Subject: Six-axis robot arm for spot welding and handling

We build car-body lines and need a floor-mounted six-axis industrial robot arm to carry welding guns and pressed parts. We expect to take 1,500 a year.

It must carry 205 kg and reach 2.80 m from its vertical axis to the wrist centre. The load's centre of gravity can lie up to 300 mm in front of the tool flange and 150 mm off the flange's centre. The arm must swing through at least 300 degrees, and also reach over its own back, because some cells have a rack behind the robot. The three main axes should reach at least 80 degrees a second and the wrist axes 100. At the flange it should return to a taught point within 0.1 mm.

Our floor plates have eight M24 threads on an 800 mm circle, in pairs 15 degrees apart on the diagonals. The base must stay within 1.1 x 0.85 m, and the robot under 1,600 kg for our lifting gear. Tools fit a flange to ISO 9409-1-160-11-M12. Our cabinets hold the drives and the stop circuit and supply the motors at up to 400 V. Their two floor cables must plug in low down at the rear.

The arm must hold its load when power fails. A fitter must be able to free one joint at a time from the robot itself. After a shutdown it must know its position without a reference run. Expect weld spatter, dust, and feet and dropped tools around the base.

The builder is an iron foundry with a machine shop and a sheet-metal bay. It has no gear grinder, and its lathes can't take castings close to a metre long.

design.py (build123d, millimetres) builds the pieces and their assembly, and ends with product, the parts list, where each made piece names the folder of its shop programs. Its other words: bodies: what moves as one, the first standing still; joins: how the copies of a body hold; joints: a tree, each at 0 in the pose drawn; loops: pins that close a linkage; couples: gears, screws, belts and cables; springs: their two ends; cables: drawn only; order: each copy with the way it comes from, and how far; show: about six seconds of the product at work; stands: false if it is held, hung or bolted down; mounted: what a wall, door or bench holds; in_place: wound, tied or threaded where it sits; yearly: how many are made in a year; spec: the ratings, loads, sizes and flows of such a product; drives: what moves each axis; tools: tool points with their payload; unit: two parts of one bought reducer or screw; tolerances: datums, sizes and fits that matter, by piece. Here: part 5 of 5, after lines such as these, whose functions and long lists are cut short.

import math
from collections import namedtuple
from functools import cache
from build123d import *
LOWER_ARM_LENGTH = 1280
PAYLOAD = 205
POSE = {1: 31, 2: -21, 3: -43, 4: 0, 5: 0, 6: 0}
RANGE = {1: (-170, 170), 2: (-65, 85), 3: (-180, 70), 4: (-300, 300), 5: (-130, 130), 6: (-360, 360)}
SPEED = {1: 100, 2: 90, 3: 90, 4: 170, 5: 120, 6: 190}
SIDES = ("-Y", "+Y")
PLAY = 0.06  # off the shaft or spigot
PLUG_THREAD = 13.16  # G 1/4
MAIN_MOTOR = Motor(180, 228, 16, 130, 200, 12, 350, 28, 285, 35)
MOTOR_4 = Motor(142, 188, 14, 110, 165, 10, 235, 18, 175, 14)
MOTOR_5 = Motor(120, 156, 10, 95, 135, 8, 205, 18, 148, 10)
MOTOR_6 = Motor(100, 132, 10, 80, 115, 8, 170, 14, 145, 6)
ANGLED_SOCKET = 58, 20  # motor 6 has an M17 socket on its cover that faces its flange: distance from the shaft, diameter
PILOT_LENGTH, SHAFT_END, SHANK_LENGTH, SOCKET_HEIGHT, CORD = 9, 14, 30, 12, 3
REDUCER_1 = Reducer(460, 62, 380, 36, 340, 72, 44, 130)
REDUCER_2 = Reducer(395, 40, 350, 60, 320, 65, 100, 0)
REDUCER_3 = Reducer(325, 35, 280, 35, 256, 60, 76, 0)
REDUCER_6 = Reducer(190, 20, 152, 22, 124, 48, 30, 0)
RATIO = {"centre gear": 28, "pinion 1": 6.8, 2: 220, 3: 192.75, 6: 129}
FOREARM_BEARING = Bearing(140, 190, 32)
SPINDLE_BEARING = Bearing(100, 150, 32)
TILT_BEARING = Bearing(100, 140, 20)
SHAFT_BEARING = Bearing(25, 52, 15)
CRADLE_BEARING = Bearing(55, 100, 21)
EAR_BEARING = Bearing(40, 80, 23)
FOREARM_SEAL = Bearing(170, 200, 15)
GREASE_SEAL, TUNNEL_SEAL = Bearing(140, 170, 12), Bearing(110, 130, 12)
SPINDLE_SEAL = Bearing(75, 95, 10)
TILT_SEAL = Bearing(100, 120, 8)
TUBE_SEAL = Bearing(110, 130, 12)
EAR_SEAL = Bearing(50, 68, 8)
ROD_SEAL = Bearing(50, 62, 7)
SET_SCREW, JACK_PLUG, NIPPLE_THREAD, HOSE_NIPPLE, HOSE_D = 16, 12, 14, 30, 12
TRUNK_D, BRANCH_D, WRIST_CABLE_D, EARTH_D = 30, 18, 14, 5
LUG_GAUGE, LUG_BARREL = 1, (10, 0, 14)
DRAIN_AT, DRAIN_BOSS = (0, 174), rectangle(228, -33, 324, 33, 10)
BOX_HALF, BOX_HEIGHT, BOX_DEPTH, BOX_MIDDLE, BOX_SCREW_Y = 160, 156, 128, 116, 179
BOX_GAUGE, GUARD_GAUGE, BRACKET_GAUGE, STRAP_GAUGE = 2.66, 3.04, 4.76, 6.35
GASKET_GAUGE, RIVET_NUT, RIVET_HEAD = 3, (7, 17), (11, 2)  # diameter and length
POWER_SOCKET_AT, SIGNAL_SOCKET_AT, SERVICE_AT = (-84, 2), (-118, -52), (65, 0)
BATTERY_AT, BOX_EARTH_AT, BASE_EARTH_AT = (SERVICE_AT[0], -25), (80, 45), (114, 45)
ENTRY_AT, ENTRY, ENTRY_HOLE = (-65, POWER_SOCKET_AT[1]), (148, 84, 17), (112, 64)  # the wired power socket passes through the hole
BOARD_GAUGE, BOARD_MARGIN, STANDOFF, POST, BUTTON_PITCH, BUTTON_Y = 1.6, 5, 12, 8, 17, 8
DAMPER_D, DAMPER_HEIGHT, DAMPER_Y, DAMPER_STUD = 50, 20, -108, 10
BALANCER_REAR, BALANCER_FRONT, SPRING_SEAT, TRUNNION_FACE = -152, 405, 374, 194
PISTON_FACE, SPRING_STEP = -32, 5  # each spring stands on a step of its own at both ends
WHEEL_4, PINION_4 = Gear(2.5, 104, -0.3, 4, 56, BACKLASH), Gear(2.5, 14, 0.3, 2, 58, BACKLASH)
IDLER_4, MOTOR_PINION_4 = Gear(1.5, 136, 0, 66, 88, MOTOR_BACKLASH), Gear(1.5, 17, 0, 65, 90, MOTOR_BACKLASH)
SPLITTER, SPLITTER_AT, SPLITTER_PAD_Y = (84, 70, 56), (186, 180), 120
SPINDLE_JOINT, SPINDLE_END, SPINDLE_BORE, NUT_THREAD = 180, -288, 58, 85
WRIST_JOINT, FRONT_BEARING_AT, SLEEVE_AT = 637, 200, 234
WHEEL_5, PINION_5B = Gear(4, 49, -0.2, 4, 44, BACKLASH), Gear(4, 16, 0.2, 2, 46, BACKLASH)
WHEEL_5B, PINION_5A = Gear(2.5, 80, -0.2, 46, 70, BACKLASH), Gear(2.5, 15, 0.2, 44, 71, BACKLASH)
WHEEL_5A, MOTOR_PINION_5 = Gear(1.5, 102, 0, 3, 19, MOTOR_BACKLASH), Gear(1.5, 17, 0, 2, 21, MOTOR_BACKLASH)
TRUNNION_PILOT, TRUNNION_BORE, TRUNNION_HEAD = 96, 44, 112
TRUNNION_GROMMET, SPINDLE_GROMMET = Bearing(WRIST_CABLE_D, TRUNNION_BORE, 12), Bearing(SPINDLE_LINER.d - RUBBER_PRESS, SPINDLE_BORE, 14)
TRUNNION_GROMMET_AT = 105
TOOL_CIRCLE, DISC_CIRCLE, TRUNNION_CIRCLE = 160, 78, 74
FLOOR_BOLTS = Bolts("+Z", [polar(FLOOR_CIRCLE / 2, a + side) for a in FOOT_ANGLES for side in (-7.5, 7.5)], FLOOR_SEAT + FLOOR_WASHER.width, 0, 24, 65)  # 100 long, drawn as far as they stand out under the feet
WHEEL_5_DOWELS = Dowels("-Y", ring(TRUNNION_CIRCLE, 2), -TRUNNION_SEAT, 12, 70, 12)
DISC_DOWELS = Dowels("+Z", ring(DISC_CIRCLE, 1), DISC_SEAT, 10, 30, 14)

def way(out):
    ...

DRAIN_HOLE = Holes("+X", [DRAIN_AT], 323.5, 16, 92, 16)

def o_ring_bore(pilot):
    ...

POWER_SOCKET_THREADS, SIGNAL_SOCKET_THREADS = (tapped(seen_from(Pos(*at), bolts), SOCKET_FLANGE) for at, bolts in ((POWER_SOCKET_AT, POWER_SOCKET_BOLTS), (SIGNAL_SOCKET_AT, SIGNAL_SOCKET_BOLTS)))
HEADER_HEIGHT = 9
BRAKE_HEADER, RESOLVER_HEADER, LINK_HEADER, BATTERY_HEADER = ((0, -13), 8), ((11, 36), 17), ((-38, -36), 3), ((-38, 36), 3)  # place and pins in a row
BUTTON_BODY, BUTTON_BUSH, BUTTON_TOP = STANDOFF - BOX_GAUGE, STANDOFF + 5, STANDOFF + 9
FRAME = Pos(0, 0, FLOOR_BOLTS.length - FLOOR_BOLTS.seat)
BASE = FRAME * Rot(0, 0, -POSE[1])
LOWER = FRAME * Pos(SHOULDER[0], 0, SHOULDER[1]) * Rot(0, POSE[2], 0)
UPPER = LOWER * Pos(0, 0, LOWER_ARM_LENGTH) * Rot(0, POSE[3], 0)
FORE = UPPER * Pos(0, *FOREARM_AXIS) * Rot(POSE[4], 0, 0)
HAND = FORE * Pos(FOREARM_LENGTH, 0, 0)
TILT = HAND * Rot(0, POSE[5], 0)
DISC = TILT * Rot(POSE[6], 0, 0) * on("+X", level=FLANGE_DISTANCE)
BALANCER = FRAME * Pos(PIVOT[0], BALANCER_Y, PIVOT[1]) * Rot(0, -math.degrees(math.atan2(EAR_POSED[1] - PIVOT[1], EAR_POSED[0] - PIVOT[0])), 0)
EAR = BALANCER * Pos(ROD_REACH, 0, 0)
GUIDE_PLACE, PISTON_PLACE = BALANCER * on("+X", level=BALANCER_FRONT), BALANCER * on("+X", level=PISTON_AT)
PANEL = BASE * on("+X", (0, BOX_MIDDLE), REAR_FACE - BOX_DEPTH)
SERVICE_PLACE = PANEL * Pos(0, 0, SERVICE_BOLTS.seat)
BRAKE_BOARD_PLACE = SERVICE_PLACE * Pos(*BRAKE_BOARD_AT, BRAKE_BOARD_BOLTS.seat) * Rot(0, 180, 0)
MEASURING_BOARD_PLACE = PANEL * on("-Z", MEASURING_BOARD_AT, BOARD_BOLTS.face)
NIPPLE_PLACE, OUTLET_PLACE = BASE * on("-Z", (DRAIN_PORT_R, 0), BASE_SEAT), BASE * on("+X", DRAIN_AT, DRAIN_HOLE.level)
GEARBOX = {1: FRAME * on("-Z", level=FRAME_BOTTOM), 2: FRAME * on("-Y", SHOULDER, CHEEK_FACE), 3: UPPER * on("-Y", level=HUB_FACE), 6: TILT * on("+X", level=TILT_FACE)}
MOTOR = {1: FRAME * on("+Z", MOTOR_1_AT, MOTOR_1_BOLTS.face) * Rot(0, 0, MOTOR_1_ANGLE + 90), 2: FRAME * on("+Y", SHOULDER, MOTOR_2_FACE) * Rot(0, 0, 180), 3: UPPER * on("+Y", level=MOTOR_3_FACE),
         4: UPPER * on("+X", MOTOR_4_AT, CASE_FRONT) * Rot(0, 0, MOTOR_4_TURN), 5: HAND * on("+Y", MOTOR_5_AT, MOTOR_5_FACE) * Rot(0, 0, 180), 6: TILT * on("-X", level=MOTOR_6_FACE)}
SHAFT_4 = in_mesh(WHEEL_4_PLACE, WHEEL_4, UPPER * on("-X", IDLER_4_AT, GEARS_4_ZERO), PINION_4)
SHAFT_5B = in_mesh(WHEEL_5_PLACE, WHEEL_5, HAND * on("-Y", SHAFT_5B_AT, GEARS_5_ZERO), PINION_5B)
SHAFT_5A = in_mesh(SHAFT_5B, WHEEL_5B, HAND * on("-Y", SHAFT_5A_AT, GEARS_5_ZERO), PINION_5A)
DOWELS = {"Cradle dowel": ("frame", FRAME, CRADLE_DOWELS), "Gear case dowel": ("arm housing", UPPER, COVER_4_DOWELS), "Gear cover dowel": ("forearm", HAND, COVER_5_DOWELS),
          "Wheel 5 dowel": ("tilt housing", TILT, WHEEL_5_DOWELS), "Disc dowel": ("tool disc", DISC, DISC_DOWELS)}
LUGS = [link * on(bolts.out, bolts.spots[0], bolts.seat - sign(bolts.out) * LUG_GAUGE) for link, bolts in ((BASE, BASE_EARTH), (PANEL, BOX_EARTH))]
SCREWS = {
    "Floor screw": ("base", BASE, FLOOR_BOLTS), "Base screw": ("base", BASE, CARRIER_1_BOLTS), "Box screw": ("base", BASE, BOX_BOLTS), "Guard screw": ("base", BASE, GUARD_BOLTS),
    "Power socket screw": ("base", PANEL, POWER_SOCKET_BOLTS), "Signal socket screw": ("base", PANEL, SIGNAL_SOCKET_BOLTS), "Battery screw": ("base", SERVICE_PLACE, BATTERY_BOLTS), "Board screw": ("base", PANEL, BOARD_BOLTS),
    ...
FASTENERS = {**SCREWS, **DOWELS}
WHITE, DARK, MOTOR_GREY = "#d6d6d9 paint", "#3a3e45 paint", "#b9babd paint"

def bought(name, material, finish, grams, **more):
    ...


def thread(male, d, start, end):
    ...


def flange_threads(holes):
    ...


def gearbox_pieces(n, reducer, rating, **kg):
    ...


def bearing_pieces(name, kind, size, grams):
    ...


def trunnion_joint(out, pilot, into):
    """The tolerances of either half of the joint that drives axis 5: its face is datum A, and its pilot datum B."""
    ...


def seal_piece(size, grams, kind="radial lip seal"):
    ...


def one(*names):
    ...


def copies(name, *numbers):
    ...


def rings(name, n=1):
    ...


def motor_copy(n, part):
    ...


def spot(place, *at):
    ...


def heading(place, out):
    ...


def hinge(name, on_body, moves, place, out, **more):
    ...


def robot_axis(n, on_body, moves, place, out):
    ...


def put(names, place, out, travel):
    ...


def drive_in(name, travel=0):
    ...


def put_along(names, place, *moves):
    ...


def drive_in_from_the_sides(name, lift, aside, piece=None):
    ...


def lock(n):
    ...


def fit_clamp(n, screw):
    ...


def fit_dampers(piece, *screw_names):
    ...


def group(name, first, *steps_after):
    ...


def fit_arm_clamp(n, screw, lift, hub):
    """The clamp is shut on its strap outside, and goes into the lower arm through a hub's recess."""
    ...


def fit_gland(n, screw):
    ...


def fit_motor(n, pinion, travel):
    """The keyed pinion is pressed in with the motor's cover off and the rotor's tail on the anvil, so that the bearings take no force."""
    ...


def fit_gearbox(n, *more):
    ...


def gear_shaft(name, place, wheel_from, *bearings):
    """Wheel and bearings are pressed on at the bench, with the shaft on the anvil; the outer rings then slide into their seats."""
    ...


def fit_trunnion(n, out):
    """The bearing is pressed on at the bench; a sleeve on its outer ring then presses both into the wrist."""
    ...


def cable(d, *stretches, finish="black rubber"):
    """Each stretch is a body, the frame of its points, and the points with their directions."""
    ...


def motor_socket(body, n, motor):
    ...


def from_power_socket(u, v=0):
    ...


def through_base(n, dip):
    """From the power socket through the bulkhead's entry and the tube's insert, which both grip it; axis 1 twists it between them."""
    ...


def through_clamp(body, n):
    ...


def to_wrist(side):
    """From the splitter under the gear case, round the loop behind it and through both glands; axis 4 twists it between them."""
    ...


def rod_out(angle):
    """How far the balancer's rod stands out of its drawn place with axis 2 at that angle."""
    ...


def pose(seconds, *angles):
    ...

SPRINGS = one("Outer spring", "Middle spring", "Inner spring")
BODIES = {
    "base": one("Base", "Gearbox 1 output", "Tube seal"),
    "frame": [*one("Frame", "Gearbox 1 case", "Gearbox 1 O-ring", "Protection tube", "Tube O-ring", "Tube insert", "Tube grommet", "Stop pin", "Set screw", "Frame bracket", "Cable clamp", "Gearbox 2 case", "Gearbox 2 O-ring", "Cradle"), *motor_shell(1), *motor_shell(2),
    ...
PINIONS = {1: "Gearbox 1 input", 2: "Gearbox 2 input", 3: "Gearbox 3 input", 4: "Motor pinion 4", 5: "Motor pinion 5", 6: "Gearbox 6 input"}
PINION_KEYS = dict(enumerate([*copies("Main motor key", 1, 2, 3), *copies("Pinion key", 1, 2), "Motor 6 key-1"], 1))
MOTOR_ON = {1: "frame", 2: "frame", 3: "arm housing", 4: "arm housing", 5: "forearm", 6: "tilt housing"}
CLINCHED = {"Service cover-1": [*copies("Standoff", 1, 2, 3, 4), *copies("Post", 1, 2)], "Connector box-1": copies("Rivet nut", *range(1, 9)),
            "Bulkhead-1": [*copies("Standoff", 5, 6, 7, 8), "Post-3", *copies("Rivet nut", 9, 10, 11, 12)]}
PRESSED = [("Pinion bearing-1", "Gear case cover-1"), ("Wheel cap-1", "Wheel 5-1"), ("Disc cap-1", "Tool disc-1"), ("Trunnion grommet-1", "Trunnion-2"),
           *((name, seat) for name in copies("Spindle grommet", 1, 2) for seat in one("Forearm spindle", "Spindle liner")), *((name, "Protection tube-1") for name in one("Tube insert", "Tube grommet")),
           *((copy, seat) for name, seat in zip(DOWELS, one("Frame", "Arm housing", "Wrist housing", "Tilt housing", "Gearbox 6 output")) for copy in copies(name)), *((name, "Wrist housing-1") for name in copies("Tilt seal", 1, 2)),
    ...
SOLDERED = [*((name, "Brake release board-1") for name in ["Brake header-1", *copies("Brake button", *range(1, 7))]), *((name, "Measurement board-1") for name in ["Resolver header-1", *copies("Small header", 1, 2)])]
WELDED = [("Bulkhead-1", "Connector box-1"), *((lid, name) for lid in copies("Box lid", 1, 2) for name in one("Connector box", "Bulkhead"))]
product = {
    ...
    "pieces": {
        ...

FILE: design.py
        **gearbox_pieces(1, REDUCER_1, "of the hollow RV-C type, made to order with a drain port, 4900 N m, 190:1", case=33, output=50, centre_gear=9, input=0.6),
        **gearbox_pieces(2, REDUCER_2, "of the RV-700N size, made to order, 7000 N m at 15 rpm and 7900 at 10, 220:1", case=15, output=87, input=0.5),
        **gearbox_pieces(3, REDUCER_3, "of the RV-500N size, drilled to order, 4900 N m at 15 rpm and 5530 at 10, 192.75:1", case=8, output=49, input=0.7),
        **gearbox_pieces(6, REDUCER_6, "of the RV-80N size, drilled to order, 784 N m, 129:1", case=2.5, output=6.8, input=0.1),
        **bearing_pieces("Forearm bearing", "tapered roller bearing 32928, packed with 60 g of lithium-complex grease", FOREARM_BEARING, 2550),
        **bearing_pieces("Spindle bearing", "tapered roller bearing 32020", SPINDLE_BEARING, 1900),
        **bearing_pieces("Tilt bearing", "sealed angular-contact ball bearing 71920, greased for life", TILT_BEARING, 830),
        **bearing_pieces("Shaft bearing", "cylindrical roller bearing NJ 205", SHAFT_BEARING, 140),
        **bearing_pieces("Cradle bearing", "sealed deep-groove ball bearing 6211 C3", CRADLE_BEARING, 610),
        **bearing_pieces("Ear bearing", "spherical roller bearing 22208", EAR_BEARING, 530),
        "Forearm seal": seal_piece(FOREARM_SEAL, 180), "Spindle seal": seal_piece(SPINDLE_SEAL, 45), "Tube seal": seal_piece(TUBE_SEAL, 75), "Ear seal": seal_piece(EAR_SEAL, 22), "Rod seal": seal_piece(ROD_SEAL, 12, "rod wiper seal"),
        "Cradle cap": bought("sealing end cap VK 100 x 10", "rubber NBR", WHITE, 80),
        "End plate cap": bought("sealing end cap VK 40 x 7", "rubber NBR", WHITE, 12),
        "Shaft cap": bought("oil-tight sealing end cap VK 40 x 7, painted over", "rubber NBR", WHITE, 12),
        "Wheel cap": bought("sealing end cap VK 40 x 7, unpainted", "rubber NBR", "black rubber", 12),
        "Disc cap": bought("oil-tight sealing end cap VK 40 x 7", "rubber NBR", "black rubber", 12),
        "Tilt seal": seal_piece(TILT_SEAL, 45), "Grease seal": seal_piece(GREASE_SEAL, 130), "Tunnel seal": seal_piece(TUNNEL_SEAL, 75, "radial oil seal"),
        "Seal ring": bought("hardened inner ring IR 100 x 110 x 30, ground without lead", "steel", "steel", 370),
        "Tube O-ring": {"bought": f"ORING {o_ring_bore(TUBE_SEAL.bore):g}x{CORD}"},
        "Trunnion grommet": bought("split rubber cable grommet 14 x 44 x 12", "rubber NBR", "black rubber", 20),
        "Gland grommet": bought("split rubber cable grommet for a 50 hole and two 14 mm cables", "rubber NBR", "black rubber", 28),
        "Tube grommet": bought("split rubber cable grommet 88 x 100 x 14", "rubber NBR", "black rubber", 30),
        "Tube insert": bought("split rubber sealing insert 100 x 20 for one 30 and two 18 mm cables", "rubber NBR", "black rubber", 180),
        "Cable entry": bought("split cable entry frame IP66 with gasket and strain-relief inserts for one 30 and two 18 mm cables", "PA6", "black plastic", 190),
        "Spindle liner": bought("polyethylene pipe 50 x 3, cut to length", "HDPE", "black plastic", 200),
        "Spindle grommet": bought("rubber bush 50 x 58 x 14", "rubber NBR", "black rubber", 12),
        "Pinion bearing": bought("drawn-cup needle roller bearing HK 1712, 17 x 23 x 12", "steel", "steel", 12),
        "Tilt shim": bought("shim ring DIN 988 100 x 120 x 1", "steel", "steel", 27),
        "Spindle shim": bought("shim ring DIN 988 100 x 120 x 1, picked for the preload", "steel", "steel", 27),
        **{name: {"bought": f"ISO2338 {dowels.d}x{dowels.length}"} for name, (_, _, dowels) in DOWELS.items() if dowels is not DISC_DOWELS},
        "Disc dowel": bought("diamond locating pin 10 x 30, hardened, with a press-fit shank", "steel", "steel", 16),
        "Jack plug": {"bought": f"ISO4026 M{JACK_PLUG}x{JACK_PLUG}"},
        "Set screw": {"bought": f"ISO4026 M8x{SET_SCREW}"},
        "Hub plug": {"bought": f"ISO4026 M8x{SET_SCREW}", "finish": WHITE},
        "Rivet nut": bought("closed-end knurled rivet nut M5 with a seal under its head", "steel", "zinc steel", 3, threads=[thread(False, 5, (0, 0, RIVET_HEAD[1]), (0, 0, 2 - RIVET_NUT[1]))]),
        "Clamp nut": {"bought": "ISO7040 M6"},
        "Floor washer": {"bought": "ISO7089 M24"},
        "Post": {"bought": f"STANDOFF M5x{POST}"},
        "Earth lug": bought("angled ring terminal M5 for a 6 mm2 earth wire", "copper", "nickel", 4),
        "Rod bush": bought("self-lubricating wrapped bronze bush with PTFE lining, 50 x 55 x 30", "phosphor bronze", "bronze", 105),
        "Grease nipple": bought("grease nipple M14 x 1.5", "steel", "zinc steel", 16, threads=[thread(True, NIPPLE_THREAD, (0, 0, 0), (0, 0, -8))]),
        "Lock nut": bought("bearing lock nut M85 x 2, 110 x 16, with locking screw", "steel", "steel", 450, threads=[thread(False, NUT_THREAD, (0, 0, 0), (0, 0, 16))]),
        "Spindle key": bought("parallel key DIN 6885 A 25 x 14 x 40", "steel", "steel", 95),
        "Idler key 4": bought("parallel key DIN 6885 A 8 x 7 x 28", "steel", "steel", 11),
        "Idler key 5A": bought("parallel key DIN 6885 A 8 x 7 x 16", "steel", "steel", 6),
        "Idler key 5B": bought("parallel key DIN 6885 A 12 x 8 x 22", "steel", "steel", 15),
        "Main motor key": bought("parallel key DIN 6885 A 8 x 7 x 22", "steel", "steel", 9),
        "Pinion key": bought("parallel key DIN 6885 A 6 x 6 x 22", "steel", "steel", 6),
        "Motor 6 key": bought("parallel key DIN 6885 A 5 x 5 x 22", "steel", "steel", 4),
        "Oil plug": bought("magnetic oil plug G 1/4 with O-ring", "steel", "zinc steel", 20, threads=[thread(True, PLUG_THREAD, (0, 0, 0), (0, 0, -11))]),
        "Drain screw": {"bought": "ISO4026 M8x10"},
        "Standoff": {"bought": f"STANDOFF M3x{STANDOFF}"},
        "Damper": bought("polyurethane damper 50 x 20 with M10 stud", "TPU", "grey rubber", 75, threads=[thread(True, DAMPER_STUD, (0, 0, 0), (0, 0, -10))]),
        "Elbow damper": bought("polyurethane block buffer 40 x 30 x 20, 95 Shore A, on a steel plate with two holes for M6", "TPU", "grey rubber", 55),
        "Wrist damper": bought("polyurethane block buffer 40 x 25 x 16, 95 Shore A, on a steel plate with two holes for M6", "TPU", "grey rubber", 45),
        "Hose nipple": bought("hose nipple G 1/4 with O-ring and crimp ferrule", "steel", "zinc steel", 35, threads=[thread(True, PLUG_THREAD, (0, 0, 0), (0, 0, -11))]),
        "Drain outlet": bought("screw-in hose union M16 with swivel ferrule", "steel", "zinc steel", 90, threads=[thread(True, DRAIN_HOLE.d, (0, 0, a), (0, 0, b)) for a, b in ((0, -12), (8, 20))]),
        "Drain cap": bought("screw cap M16 with seal", "PA6", "black plastic", 50, threads=[thread(False, DRAIN_HOLE.d, (0, 0, 8), (0, 0, 23))]),
        "Bumper": bought("rubber bumper 48 x 16 with M10 stud", "rubber", "black rubber", 55, threads=[thread(True, 10, (0, 0, 0), (0, 0, -10))]),
        "Cable clamp": bought("two-shell cable clamp DIN 3015-1 size 4 with flared mouths, for 30 mm", "aluminium", "aluminium", 140),
        "Harness splitter": bought("moulded harness splitter, one trunk to four keyed plugs", "PA6-GF30", "black plastic", 350),
        "Cable tie": bought("cable tie with spacer for two cables, 12 wide", "PA6", "black plastic", 5),
        "Power socket": bought("keyed heavy-duty panel socket 500 V 40 A for rear mounting, with gasket and the harness's backshell", "aluminium", "aluminium", 480, threads=flange_threads(POWER_SOCKET_THREADS)),
        "Signal socket": bought("keyed round panel socket for rear mounting, with gasket, 12 poles", "brass", "nickel", 70, threads=flange_threads(SIGNAL_SOCKET_THREADS)),
        "Battery": bought("lithium battery pack 7.2 V, not rechargeable, with fuse and lead", "ABS", "black plastic", 130),
        "Brake button": bought("momentary push button 28 V DC 6 A, with M6 bushing and board pins", "PA6", "black plastic", 3, threads=[thread(True, 6, (0, 0, BUTTON_BODY), (0, 0, BUTTON_BUSH))]),
        "Button boot": bought("sealing boot for a push button, with M6 nut", "silicone", "black rubber", 2, threads=[thread(False, 6, (0, 0, STANDOFF), (0, 0, BUTTON_BUSH + 2))]),
        "Brake header": bought("keyed power header 2 x 8, 3 mm, 5 A a pin, with plug", "PBT-GF30", "black plastic", 6),
        "Resolver header": bought("keyed box header 2 x 17, 2.54 mm, with plug", "PBT-GF30", "black plastic", 6),
        "Small header": bought("keyed box header 2 x 3, 2.54 mm, with plug", "PBT-GF30", "black plastic", 2),
        **{name: {"bought": f"ISO4762 M{bolts.size}x{bolts.length}", "finish": "blackened steel" if name in ("Gear cover screw", "Disc screw") else "zinc steel"} for name, (_, _, bolts) in SCREWS.items()},
        "Floor screw": bought("socket cap screw M24, class 8.8, into the foundation", "steel", "#6b6d70 paint", 340, threads=[thread(True, FLOOR_BOLTS.size, (0, 0, 0), (0, 0, -FLOOR_BOLTS.length))]),
    },
    "bodies": {**{body: [*own, *(copy for name in FASTENERS if FASTENERS[name][0] == body for copy in copies(name))] for body, own in BODIES.items()},
               **{f"rotor {n}": [motor_copy(n, "rotor"), f"{PINIONS[n]}-1", PINION_KEYS[n]] for n in PINIONS}},
    "joins": [*([*pair, "press"] for pair in PRESSED), *([*pair, "solder"] for pair in SOLDERED), *([*pair, "weld"] for pair in WELDED)],
    "tolerances": {"Trunnion": trunnion_joint("+Z", TRUNNION_PILOT - PLAY, WHEEL_5_DOWELS.seat / 2), "Tilt housing": trunnion_joint("-Y", TRUNNION_PILOT, -WHEEL_5_DOWELS.seat / 2)},
    "joints": [
        robot_axis(1, "base", "frame", GEARBOX[1], "-Z"),
        robot_axis(2, "frame", "lower arm", GEARBOX[2], "-Z"),
        robot_axis(3, "lower arm", "arm housing", GEARBOX[3], "-Z"),
        robot_axis(4, "arm housing", "forearm", FORE * Pos(FRONT_BEARING_AT, 0, 0), "+X"),
        robot_axis(5, "forearm", "tilt housing", HAND, "+Y"),
        robot_axis(6, "tilt housing", "tool disc", GEARBOX[6], "+Z"),
        hinge("centre gear", "frame", "centre gear", GEARBOX[1], "-Z"),
        hinge("shaft 4", "arm housing", "shaft 4", SHAFT_4, "-Z"),
        hinge("shaft 5B", "forearm", "shaft 5B", SHAFT_5B, "-Z"),
        hinge("shaft 5A", "forearm", "shaft 5A", SHAFT_5A, "-Z"),
        *(hinge(f"rotor {n}", body, f"rotor {n}", MOTOR[n], "+Z") for n, body in MOTOR_ON.items()),
        hinge("balancer pivot", "frame", "balancer", BALANCER, "+Y"),
        {"name": "balancer rod", "type": "slide", "on": "balancer", "moves": "rod", "at": spot(GUIDE_PLACE), "axis": heading(BALANCER, "+X"), "range": [rod_out(0) - 1, rod_out(RANGE[2][1]) + 1]},
    ],
    "loops": [{"between": ["rod", "lower arm"], "at": spot(EAR), "axis": [0, 1, 0]}],
    "couples": [
        {"follows": "centre gear", "drive": "axis 1", "ratio": -RATIO["centre gear"], "between": one("Gearbox 1 centre gear", "Gearbox 1 output"), "unit": True},
        {"follows": "rotor 1", "drive": "centre gear", "ratio": -RATIO["pinion 1"], "between": one("Gearbox 1 input", "Gearbox 1 centre gear"), "unit": True},
        *({"follows": f"rotor {n}", "drive": f"axis {n}", "ratio": sense * RATIO[n], "between": one(f"Gearbox {n} input", f"Gearbox {n} output"), "unit": True} for n, sense in ((2, 1), (3, -1), (6, -1))),
        *({"follows": follows, "drive": drive, "ratio": -wheel.teeth / pinion.teeth, "between": one(*pair)} for follows, drive, pinion, wheel, pair in (
            ("shaft 4", "axis 4", PINION_4, WHEEL_4, ("Pinion shaft 4", "Wheel 4")), ("rotor 4", "shaft 4", MOTOR_PINION_4, IDLER_4, ("Motor pinion 4", "Idler wheel 4")),
            ("shaft 5B", "axis 5", PINION_5B, WHEEL_5, ("Pinion shaft 5B", "Wheel 5")), ("shaft 5A", "shaft 5B", PINION_5A, WHEEL_5B, ("Pinion shaft 5A", "Idler wheel 5B")),
            ("rotor 5", "shaft 5A", MOTOR_PINION_5, WHEEL_5A, ("Motor pinion 5", "Idler wheel 5A")))),
    ],
    # Rated: the motor's torque x the ratio x 0.85 through a cycloidal reducer, or x 0.97 for each spur stage (59.4:1 on axis 4, 98:1 on axis 5).
    # The controller limits the current to the peaks that the gearing bears.
    # Top speed takes 3300 rpm of a main motor at most, and 1680, 1960 and 4090 of motors 4, 5 and 6; it is run in bursts, on the motor's peak curve.
    # Weight and payload, with its centre 300 beyond the flange, ask up to 13400 N m of axis 2, of which the balancer leaves its drive 5800 at most, and 4900 of axis 3.
    "drives": [{"joint": f"axis {n}", "by": [motor_copy(n, "stator"), motor_copy(n, "rotor")], "rated": rated, "peak": peak, "speed": SPEED[n], "brake": True}
               for n, rated, peak in ((1, 4850, 11400), (2, 7900, 17000), (3, 5500, 12000), (4, 1340, 2700), (5, 1330, 2700), (6, 655, 1500))],
    "tools": [{"on": "Tool disc-1", "at": spot(DISC), "payload_kg": PAYLOAD}],
    "springs": [{"copy": copy, "from": ["rod", spot(PISTON_PLACE, 0, 0, PISTON_FACE + n * SPRING_STEP)], "to": ["balancer", spot(BALANCER, SPRING_SEAT + n * SPRING_STEP, 0, 0)]} for n, copy in enumerate(SPRINGS)],
    # The drives, contactors and stop circuit are in the controller's cabinet; its two floor cables plug into the power and the signal socket.
    # Rail              Source                              Current                     Feeds
    # 3 x 400 V, PE     one cabinet drive for each motor    29 A, 72 A peak (6 mm2)     motors 1, 2 and 3
    #                                                       8 A, 20 A peak (1.5 mm2)    motor 4
    #                                                       6 A, 14 A peak (1.5 mm2)    motors 5 and 6
    # 24 V brakes       the cabinet's brake contactor       6 x 0.8 A (1 mm2)           all brakes, through the diodes of the brake release board
    # 24 V release      the cabinet, unswitched             0.8 A a button (1 mm2)      the six buttons, which free one brake each; without a cabinet, a 24 V supply
    #                                                                                   is plugged on to the same two pins of the power socket
    # 24 V logic        the cabinet, by the signal socket   0.05 A                      measurement board: 3.3 V, resolver excitation, RS-485 link
    # 7.2 V             battery                             0.6 mA on average           the same 3.3 V while the cabinet is off: the resolvers are read in short bursts
    # The cabinet fuses the drives and both brake rails (6.3 A); the logic rail has a fuse on its board, and the battery one in its pack.
    # Base with bulkhead and connector box each have their own earth wire; frame, arm housing, wrist and tilt housing are earthed by their motors' flanges.
    # Each motor's cable carries its phases, earth, brake pair, PTC pair and three screened resolver pairs in an earthed screen. Motors 1 and 2 have their own from
    # the power socket's backshell; the cores of motors 3 to 6, a 22 mm bundle, share the trunk's screen and sheath as far as the splitter. The PTCs go in series to the cabinet.
    # An emergency stop opens two contactors in series: drives and brake rail go dead, and the brakes' springs close.
    "cables": [
        cable(TRUNK_D, *through_base(0, (-135, -42, 74)),
              ("frame", FRAME, ((66, -86, 492), (0.65, -0.75, 0.12))), through_clamp("frame", 1),
              ("lower arm", LOWER, ((8, -296, 16), (0.45, 0.25, 0.85)), ((56, -276, 135), (0.25, 0, 1))), through_clamp("lower arm", 3), ("lower arm", LOWER, ((75, -275, 700), (-0.2, 0, 1))), through_clamp("lower arm", 4),
              # It leaves the elbow along axis 3, which twists it, and bows out beyond the lower arm's crest, so that it clears the arm over the whole range.
              ("lower arm", LOWER, ((20, -265, 1177), (-0.2, -0.05, 1)), ((7, -299, 1246), (-0.2, -1, 0.9))),
              ("arm housing", UPPER, ((-7, -380, 2), (-0.1, -1, 0)), ((-8, -451, 30), (0.1, -1, 0.9)), ((5, -488, 112), (0.3, 0, 1)), ((118, -398, 284), (0.6, 1, 0.7))), through_clamp("arm housing", 2),
              ("arm housing", UPPER, ((SPLITTER_AT[0], 35, 364), "+Y"), ((SPLITTER_AT[0], 155, SPLITTER_AT[1] + SPLITTER[1] / 2), "-Z"))),
        cable(BRANCH_D, *through_base(1, (-140, -14, 84)), ("frame", FRAME, ((-190, 75, 590), (-0.6, 0.5, 0.5))), motor_socket("frame", 1, MAIN_MOTOR)),
        cable(BRANCH_D, *through_base(2, (-125, 14, 64)), ("frame", FRAME, ((20, 35, 660), "+Z"), ((85, 190, 765), (0.2, 1, 0.15))), motor_socket("frame", 2, MAIN_MOTOR)),
        cable(BRANCH_D, ("arm housing", UPPER, ((SPLITTER_AT[0], 160, SPLITTER_AT[1] - SPLITTER[1] / 2), "-Z")), motor_socket("arm housing", 3, MAIN_MOTOR)),
        cable(BRANCH_D, ("arm housing", UPPER, ((SPLITTER_AT[0], SPLITTER_PAD_Y + SPLITTER[2], SPLITTER_AT[1]), "+Y"), ((105, 360, 315), "-X")), motor_socket("arm housing", 4, MOTOR_4)),
        cable(WRIST_CABLE_D, *to_wrist(-1), motor_socket("forearm", 5, MOTOR_5)),
        cable(WRIST_CABLE_D, *to_wrist(1), ("forearm", HAND, ((-475, 24, -22), (1, 0.55, -0.3)), ((-420, 80, -28), (0.25, 1, 0)), ((-360, 136, -25), "+X"), ((-150, 140, 0), "+X"), ((-48, 166, 0), "+X")),
              ("tilt housing", TILT, *(((0, TRUNNION_GROMMET_AT + y, 0), "-Y") for y in (TRUNNION_GROMMET.width, 0)), ((-46, ANGLED_SOCKET[0], 0), "-X")),
              ("tilt housing", MOTOR[6], ((ANGLED_SOCKET[0], 0, MOTOR_6.socket), "+Z"))),
        cable(HOSE_D, ("base", NIPPLE_PLACE, ((0, 0, HOSE_NIPPLE), "+Z")), ("base", BASE, ((142, 0, 138), "+X"), ((240, *DRAIN_AT), "+X")), ("base", OUTLET_PLACE, ((0, 0, -HOSE_NIPPLE), "+Z"))),  # gearbox 1's drain hose
        cable(EARTH_D, from_power_socket(43, 14), ("base", PANEL, ((0, 48, 62), (1, 0.3, 0)), ((90, 60, 66), "+X")), ("base", LUGS[0], (LUG_BARREL, "-Z")), finish="#9acd32 plastic"),
        cable(EARTH_D, from_power_socket(24, 14), ("base", PANEL, ((-10, 60, 76), "+X")), ("base", LUGS[1], (LUG_BARREL, "-Z")), finish="#9acd32 plastic"),
        cable(9, from_power_socket(-38, -10), ("base", PANEL, ((-106, -28, 74), (1, -0.7, 0.6)), ((-55, -40, 80), "+X"), ((40, -38, 62), "+X")), ("base", MEASURING_BOARD_PLACE, ((*RESOLVER_HEADER[0], BOARD_GAUGE + HEADER_HEIGHT), "-Z"))),
        cable(5, ("base", PANEL, ((*SIGNAL_SOCKET_AT, 16), "+Z"), ((-70, -54, 48), "+X"), ((5, -15, 50), (0.5, 1, 0.1))), ("base", MEASURING_BOARD_PLACE, ((*LINK_HEADER[0], BOARD_GAUGE + HEADER_HEIGHT), "-Z"))),
        # The two leads to the service cover lie in loops, so that it comes 100 off the box before they are unplugged.
        cable(10, from_power_socket(-38, 10), ("base", PANEL, ((-106, 31, 90), (1, 0.7, 0.8)), ((-50, 44, 104), "+X"), ((22, 38, 94), (1, -0.2, -0.4))), ("base", BRAKE_BOARD_PLACE, ((*BRAKE_HEADER[0], -HEADER_HEIGHT), "+Z"))),
        cable(3, ("base", SERVICE_PLACE, ((*BATTERY_AT, BOX_GAUGE + 30), "+Z")), ("base", PANEL, ((100, -25, 46), "+X"), ((135, -20, 66), "+Z"), ((70, -20, 84), "-X")),
              ("base", MEASURING_BOARD_PLACE, ((*BATTERY_HEADER[0], BOARD_GAUGE + HEADER_HEIGHT), "-Z"))),
    ],
    # The harness goes into the connector box on the bench, socket first, and the split entry is shut round it. Its other end is then threaded up through base and arms,
    # before the tube's insert, hatch, clamps, grommets and cable cover close over it; cables have no step here
    "order": [
        {"put": one("Base")},
        group("frame", one("Frame"), *fit_gearbox(1, "Gearbox 1 centre gear"), put(one("Tube seal"), FRAME, "-Z", 30), put(one("Hose nipple"), FRAME, "-Z", 20), put(one("Stop pin"), FRAME, "-Z", 60), lock(1)),
        put(["@frame"], FRAME, "+Z", 100), drive_in("Base screw"), *(step for piece in ("Floor washer", "Floor screw") for step in drive_in_from_the_sides("Floor screw", 150, 300, piece)),
        put(one("Drain outlet"), BASE, "+X", 40), put(one("Drain cap"), BASE, "+X", 20),

        group("tube", one("Protection tube"), put(one("Tube O-ring"), FRAME, "-Z", 200), put(one("Tube grommet"), FRAME, "-Z", 20)), put(["@tube"], FRAME, "+Z", 260), drive_in("Tube screw"),
        group("bulkhead", one("Bulkhead"), put(CLINCHED["Bulkhead-1"], PANEL, "+Z", 25)),
        group("connector box", one("Connector box"), put(["Box lid-1"], PANEL, "-Y", 20), put(["Box lid-2"], PANEL, "+Y", 20), put(["@bulkhead"], PANEL, "+Z", 30), put(CLINCHED["Connector box-1"], PANEL, "-Z", 25),
              put_along(one("Signal socket"), PANEL, ("+Z", 40), ("+X", ENTRY_AT[0] - SIGNAL_SOCKET_AT[0]), ("+Y", ENTRY_AT[1] - SIGNAL_SOCKET_AT[1]), ("+Z", BOX_DEPTH)), drive_in("Signal socket screw"),
              put_along(one("Power socket"), PANEL, ("+Z", 40), ("+X", ENTRY_AT[0] - POWER_SOCKET_AT[0]), ("+Z", BOX_DEPTH)), drive_in("Power socket screw"), put(one("Cable entry"), PANEL, "+Z", 20), drive_in("Entry screw")),
        put(["@connector box"], BASE, "-X", 60), drive_in("Box screw"),
        put(one("Tube insert"), FRAME, "+Z", 30), *fit_motor(1, PINIONS[1], 100),
        put(["Oil plug-1"], FRAME, "+Z", 20), put(copies("Oil plug", 2, 3), FRAME, "+Y", 20),
        drive_in("Cradle dowel"), put(one("Cradle"), FRAME, "+Z", 50), drive_in("Cradle screw"),
        put(one("Frame bracket"), FRAME, "+Z", 30), drive_in("Frame bracket screw"), *fit_clamp(1, "Frame clamp screw"),
        *fit_gearbox(2), *fit_motor(2, PINIONS[2], 100), put(copies("Damper", 1, 2), FRAME, "+Z", 20),
        put(one("Lower arm"), FRAME, "-Y", 60), drive_in("Shoulder screw"), put(one("Bumper"), LOWER, "+X", 20), put(copies("Hub plug", *range(1, 7)), LOWER, "-Y", 200),
        *fit_dampers("Elbow damper", "Front damper screw", "Rear damper screw"),
        group("forearm", one("Forearm"), put(one("Seal sleeve"), FORE, "-X", 90), put(one("Forearm seal"), FORE, "-X", 90), put(rings("Forearm bearing"), FORE, "-X", 70), put(one("Forearm spindle"), FORE, "-X", 30),
              *drive_in_from_the_sides("Spindle screw", 50, 120), put(one("Seal ring"), FORE, "-X", 200),
              group("liner", one("Spindle liner"), put(["Spindle grommet-1"], FORE, "+X", 20)), put(["@liner"], FORE, "+X", 947), put(["Spindle grommet-2"], FORE, "-X", 25), *fit_gland(2, "Front gland screw"),
              put(one("Hatch"), FORE, "-Y", 20), drive_in("Hatch screw")),
        group("upper arm", one("Arm housing"), put(one("Tunnel seal"), FORE, "-X", 160), put(one("Grease seal"), FORE, "+X", 80), put(["@forearm"], FORE, "+X", 570), put(rings("Spindle bearing"), FORE, "-X", 180),
              put(one("Spindle shim"), FORE, "-X", 150), put(rings("Shaft bearing"), FORE, "-X", 130), put_along(one("Spindle key"), FORE, ("+Y", 15), ("-X", 150)),
              put(one("Wheel 4"), FORE, "-X", 150), put(one("Lock nut"), FORE, "-X", 110), gear_shaft("4", SHAFT_4, "+Z", 2), put(["@shaft 4"], FORE, "-X", 150), put(one("Shaft cap"), FORE, "+X", 50), *fit_motor(4, PINIONS[4], 135),
              drive_in("Gear case dowel"), group("gear case cover", one("Gear case cover"), put(one("Pinion bearing"), UPPER, "+X", 20)),
              put(["@gear case cover"], UPPER, "-X", 60), drive_in("Gear case screw"), put(one("Spindle seal"), UPPER, "-X", 30), *fit_gland(1, "Rear gland screw"), put(copies("Oil plug", 7, 8, 9), UPPER, "-X", 20),
              *fit_gearbox(3), *fit_motor(3, PINIONS[3], 130), put(copies("Oil plug", 4, 5, 6), UPPER, "+Y", 20), put(one("Harness splitter"), UPPER, "+Y", 30), drive_in("Splitter screw"),
              put(one("Elbow bracket"), UPPER, "-Y", 80), drive_in("Elbow bracket screw"), *fit_clamp(2, "Elbow clamp screw")),
        put(["@upper arm"], UPPER, "+Y", 100), drive_in("Elbow screw"), *fit_arm_clamp(1, "Lower clamp screw", 36, 0), *fit_arm_clamp(2, "Upper clamp screw", 21, LOWER_ARM_LENGTH), drive_in("Strap screw"),
        group("axis 6", one("Tilt housing"), *fit_gearbox(6), *fit_motor(6, PINIONS[6], 180), put(["Oil plug-12"], TILT, "+Z", 20), put(["Oil plug-13"], TILT, "-Z", 20),
              *fit_dampers("Wrist damper", "Upper damper screw", "Lower damper screw"),
              drive_in("Disc dowel"), put(one("Tool disc"), DISC, "+Z", 30), drive_in("Disc screw"), put(one("Disc cap"), DISC, "+Z", 30)),
        group("wrist", one("Wrist housing"), put(copies("Drain screw", 1, 2, 3, 4), HAND, "-Y", 20), put(copies("Drain screw", 5, 6, 7, 8), HAND, "+Y", 20), put(["@axis 6"], HAND, "+X", 280),
              *(step for n, out in enumerate(SIDES, 1) for step in fit_trunnion(n, out)),
              put(one("Trunnion grommet"), HAND, "+Y", 80), drive_in("Gear cover dowel"),
              drive_in("Trunnion screw"), put(one("Wheel 5"), HAND, "-Y", 60), drive_in("Wheel 5 dowel", 100), drive_in("Wheel 5 screw"), put(one("Wheel cap"), HAND, "-Y", 40),
              *fit_motor(5, PINIONS[5], 320), gear_shaft("5A", SHAFT_5A, "-Z", 3, 4), gear_shaft("5B", SHAFT_5B, "+Z", 5, 6),
              group("gears 5", ["@shaft 5A"], put(["@shaft 5B"], HAND, "+X", 60)), put(["@gears 5"], HAND, "-Y", 150),
              put(one("Wrist gear cover"), HAND, "-Y", 70), drive_in("Gear cover screw"), put(copies("Oil plug", 10, 11), HAND, "-Y", 20)),
        put(["@wrist"], FORE, "+X", 50), *drive_in_from_the_sides("Wrist screw", 40, 600), put(one("Wrist cable cover"), HAND, "+Y", 40), drive_in("Cable cover screw"),
        group("guide", one("Rod guide"), put(["Rod bush-1"], BALANCER, "-X", 40), put(["Rod bush-2"], BALANCER, "+X", 50), put(one("Rod seal"), BALANCER, "+X", 20)),
        group("piston", one("Piston rod"), put(one("Piston"), BALANCER, "-X", 60)),
        group("ear", one("Rod ear"), put(rings("Ear bearing"), EAR, "-Y", 50), put(one("Ear cover"), EAR, "-Y", 30), put(["Ear seal-1"], EAR, "-Y", 20), put(["Ear seal-2"], EAR, "+Y", 20), put(one("Ear spacer"), EAR, "+Y", 20)),
        # A press pushes the piston home. Four M12 screws in the jack holes push it on until both ends are pinned, and then make way for the plugs.
        group("balancer", one("Balancer housing"), put(["@guide"], BALANCER, "+X", 130), drive_in("Guide screw"), *(put([copy], BALANCER, "-X", 560) for copy in SPRINGS),
              put(["@piston"], BALANCER, "-X", 620), put(["@ear"], BALANCER, "+X", 50), put(one("End plate"), BALANCER, "-X", 30), drive_in("End plate screw"), put(one("End plate cap"), BALANCER, "-X", 20)),
        put(["@balancer"], BALANCER, (-1, 0, 0.25), 500), put(one("Ear shaft"), EAR, "-Y", 160), lock(2), put(one("Grease nipple"), EAR, "-Y", 20),
        *(step for n, out in enumerate(SIDES, 1) for step in (group(f"pivot {n}", [f"Pivot pin-{n}"], put(rings("Cradle bearing", n), BALANCER, -way(out), 70)),
                                                              put([f"@pivot {n}"], BALANCER, out, 85), lock(2 + n), put([f"Cradle cap-{n}"], BALANCER, out, 20))),
        put(copies("Jack plug", 1, 2, 3, 4), BALANCER, "-X", 20),
        group("brake board", one("Brake release board"), put(copies("Brake button", *range(1, 7)), BRAKE_BOARD_PLACE, "+Z", 10), put(one("Brake header"), BRAKE_BOARD_PLACE, "-Z", 10)),
        group("measurement board", one("Measurement board"), put(["Resolver header-1", *copies("Small header", 1, 2)], MEASURING_BOARD_PLACE, "+Z", 10)),
        put(copies("Earth lug", 1, 2), PANEL, "-Z", 140), drive_in("Base earth screw", 150), drive_in("Box earth screw", 150), put(["@measurement board"], PANEL, "-Z", 130), drive_in("Board screw", 140),
        group("service cover", one("Service cover"), put(CLINCHED["Service cover-1"], PANEL, "-Z", 20), put(["@brake board"], PANEL, "+Z", 40), drive_in("Brake board screw"),
              put(copies("Button boot", *range(1, 7)), PANEL, "-Z", 15), put(one("Battery"), PANEL, "+Z", 30), drive_in("Battery screw")),
        put(one("Box gasket"), PANEL, "-Z", 40), put(["@service cover"], PANEL, "-Z", 70), drive_in("Service cover screw"), {"put": one("Cable tie"), "in_place": "tied"},
        put(one("Connector guard"), BASE, "+Z", 200), drive_in("Guard screw"),
    ],
    "show": [pose(1.6, -25, 42, 12, 0, 36, 90), pose(1.0, -25, 5, -5, 0, 90, 90), pose(1.6, 95, 25, -15, 170, 60, -150), pose(0.8, 95, 48, -30, 170, 20, -150), pose(1.6, *POSE.values())],
    "stands": False,
    "mounted": ["Base-1", *copies("Floor screw")],
    # The mass is the sum of the pieces.
    "spec": {"grams": 1390000, "volts": 400, "mates": [["Tool disc-1", f"PCD {TOOL_CIRCLE}"]], "loads": [{"on": "Tool disc-1", "newtons": round(9.81 * PAYLOAD), "way": [0, 0, -1], "at": spot(DISC)}]},
}
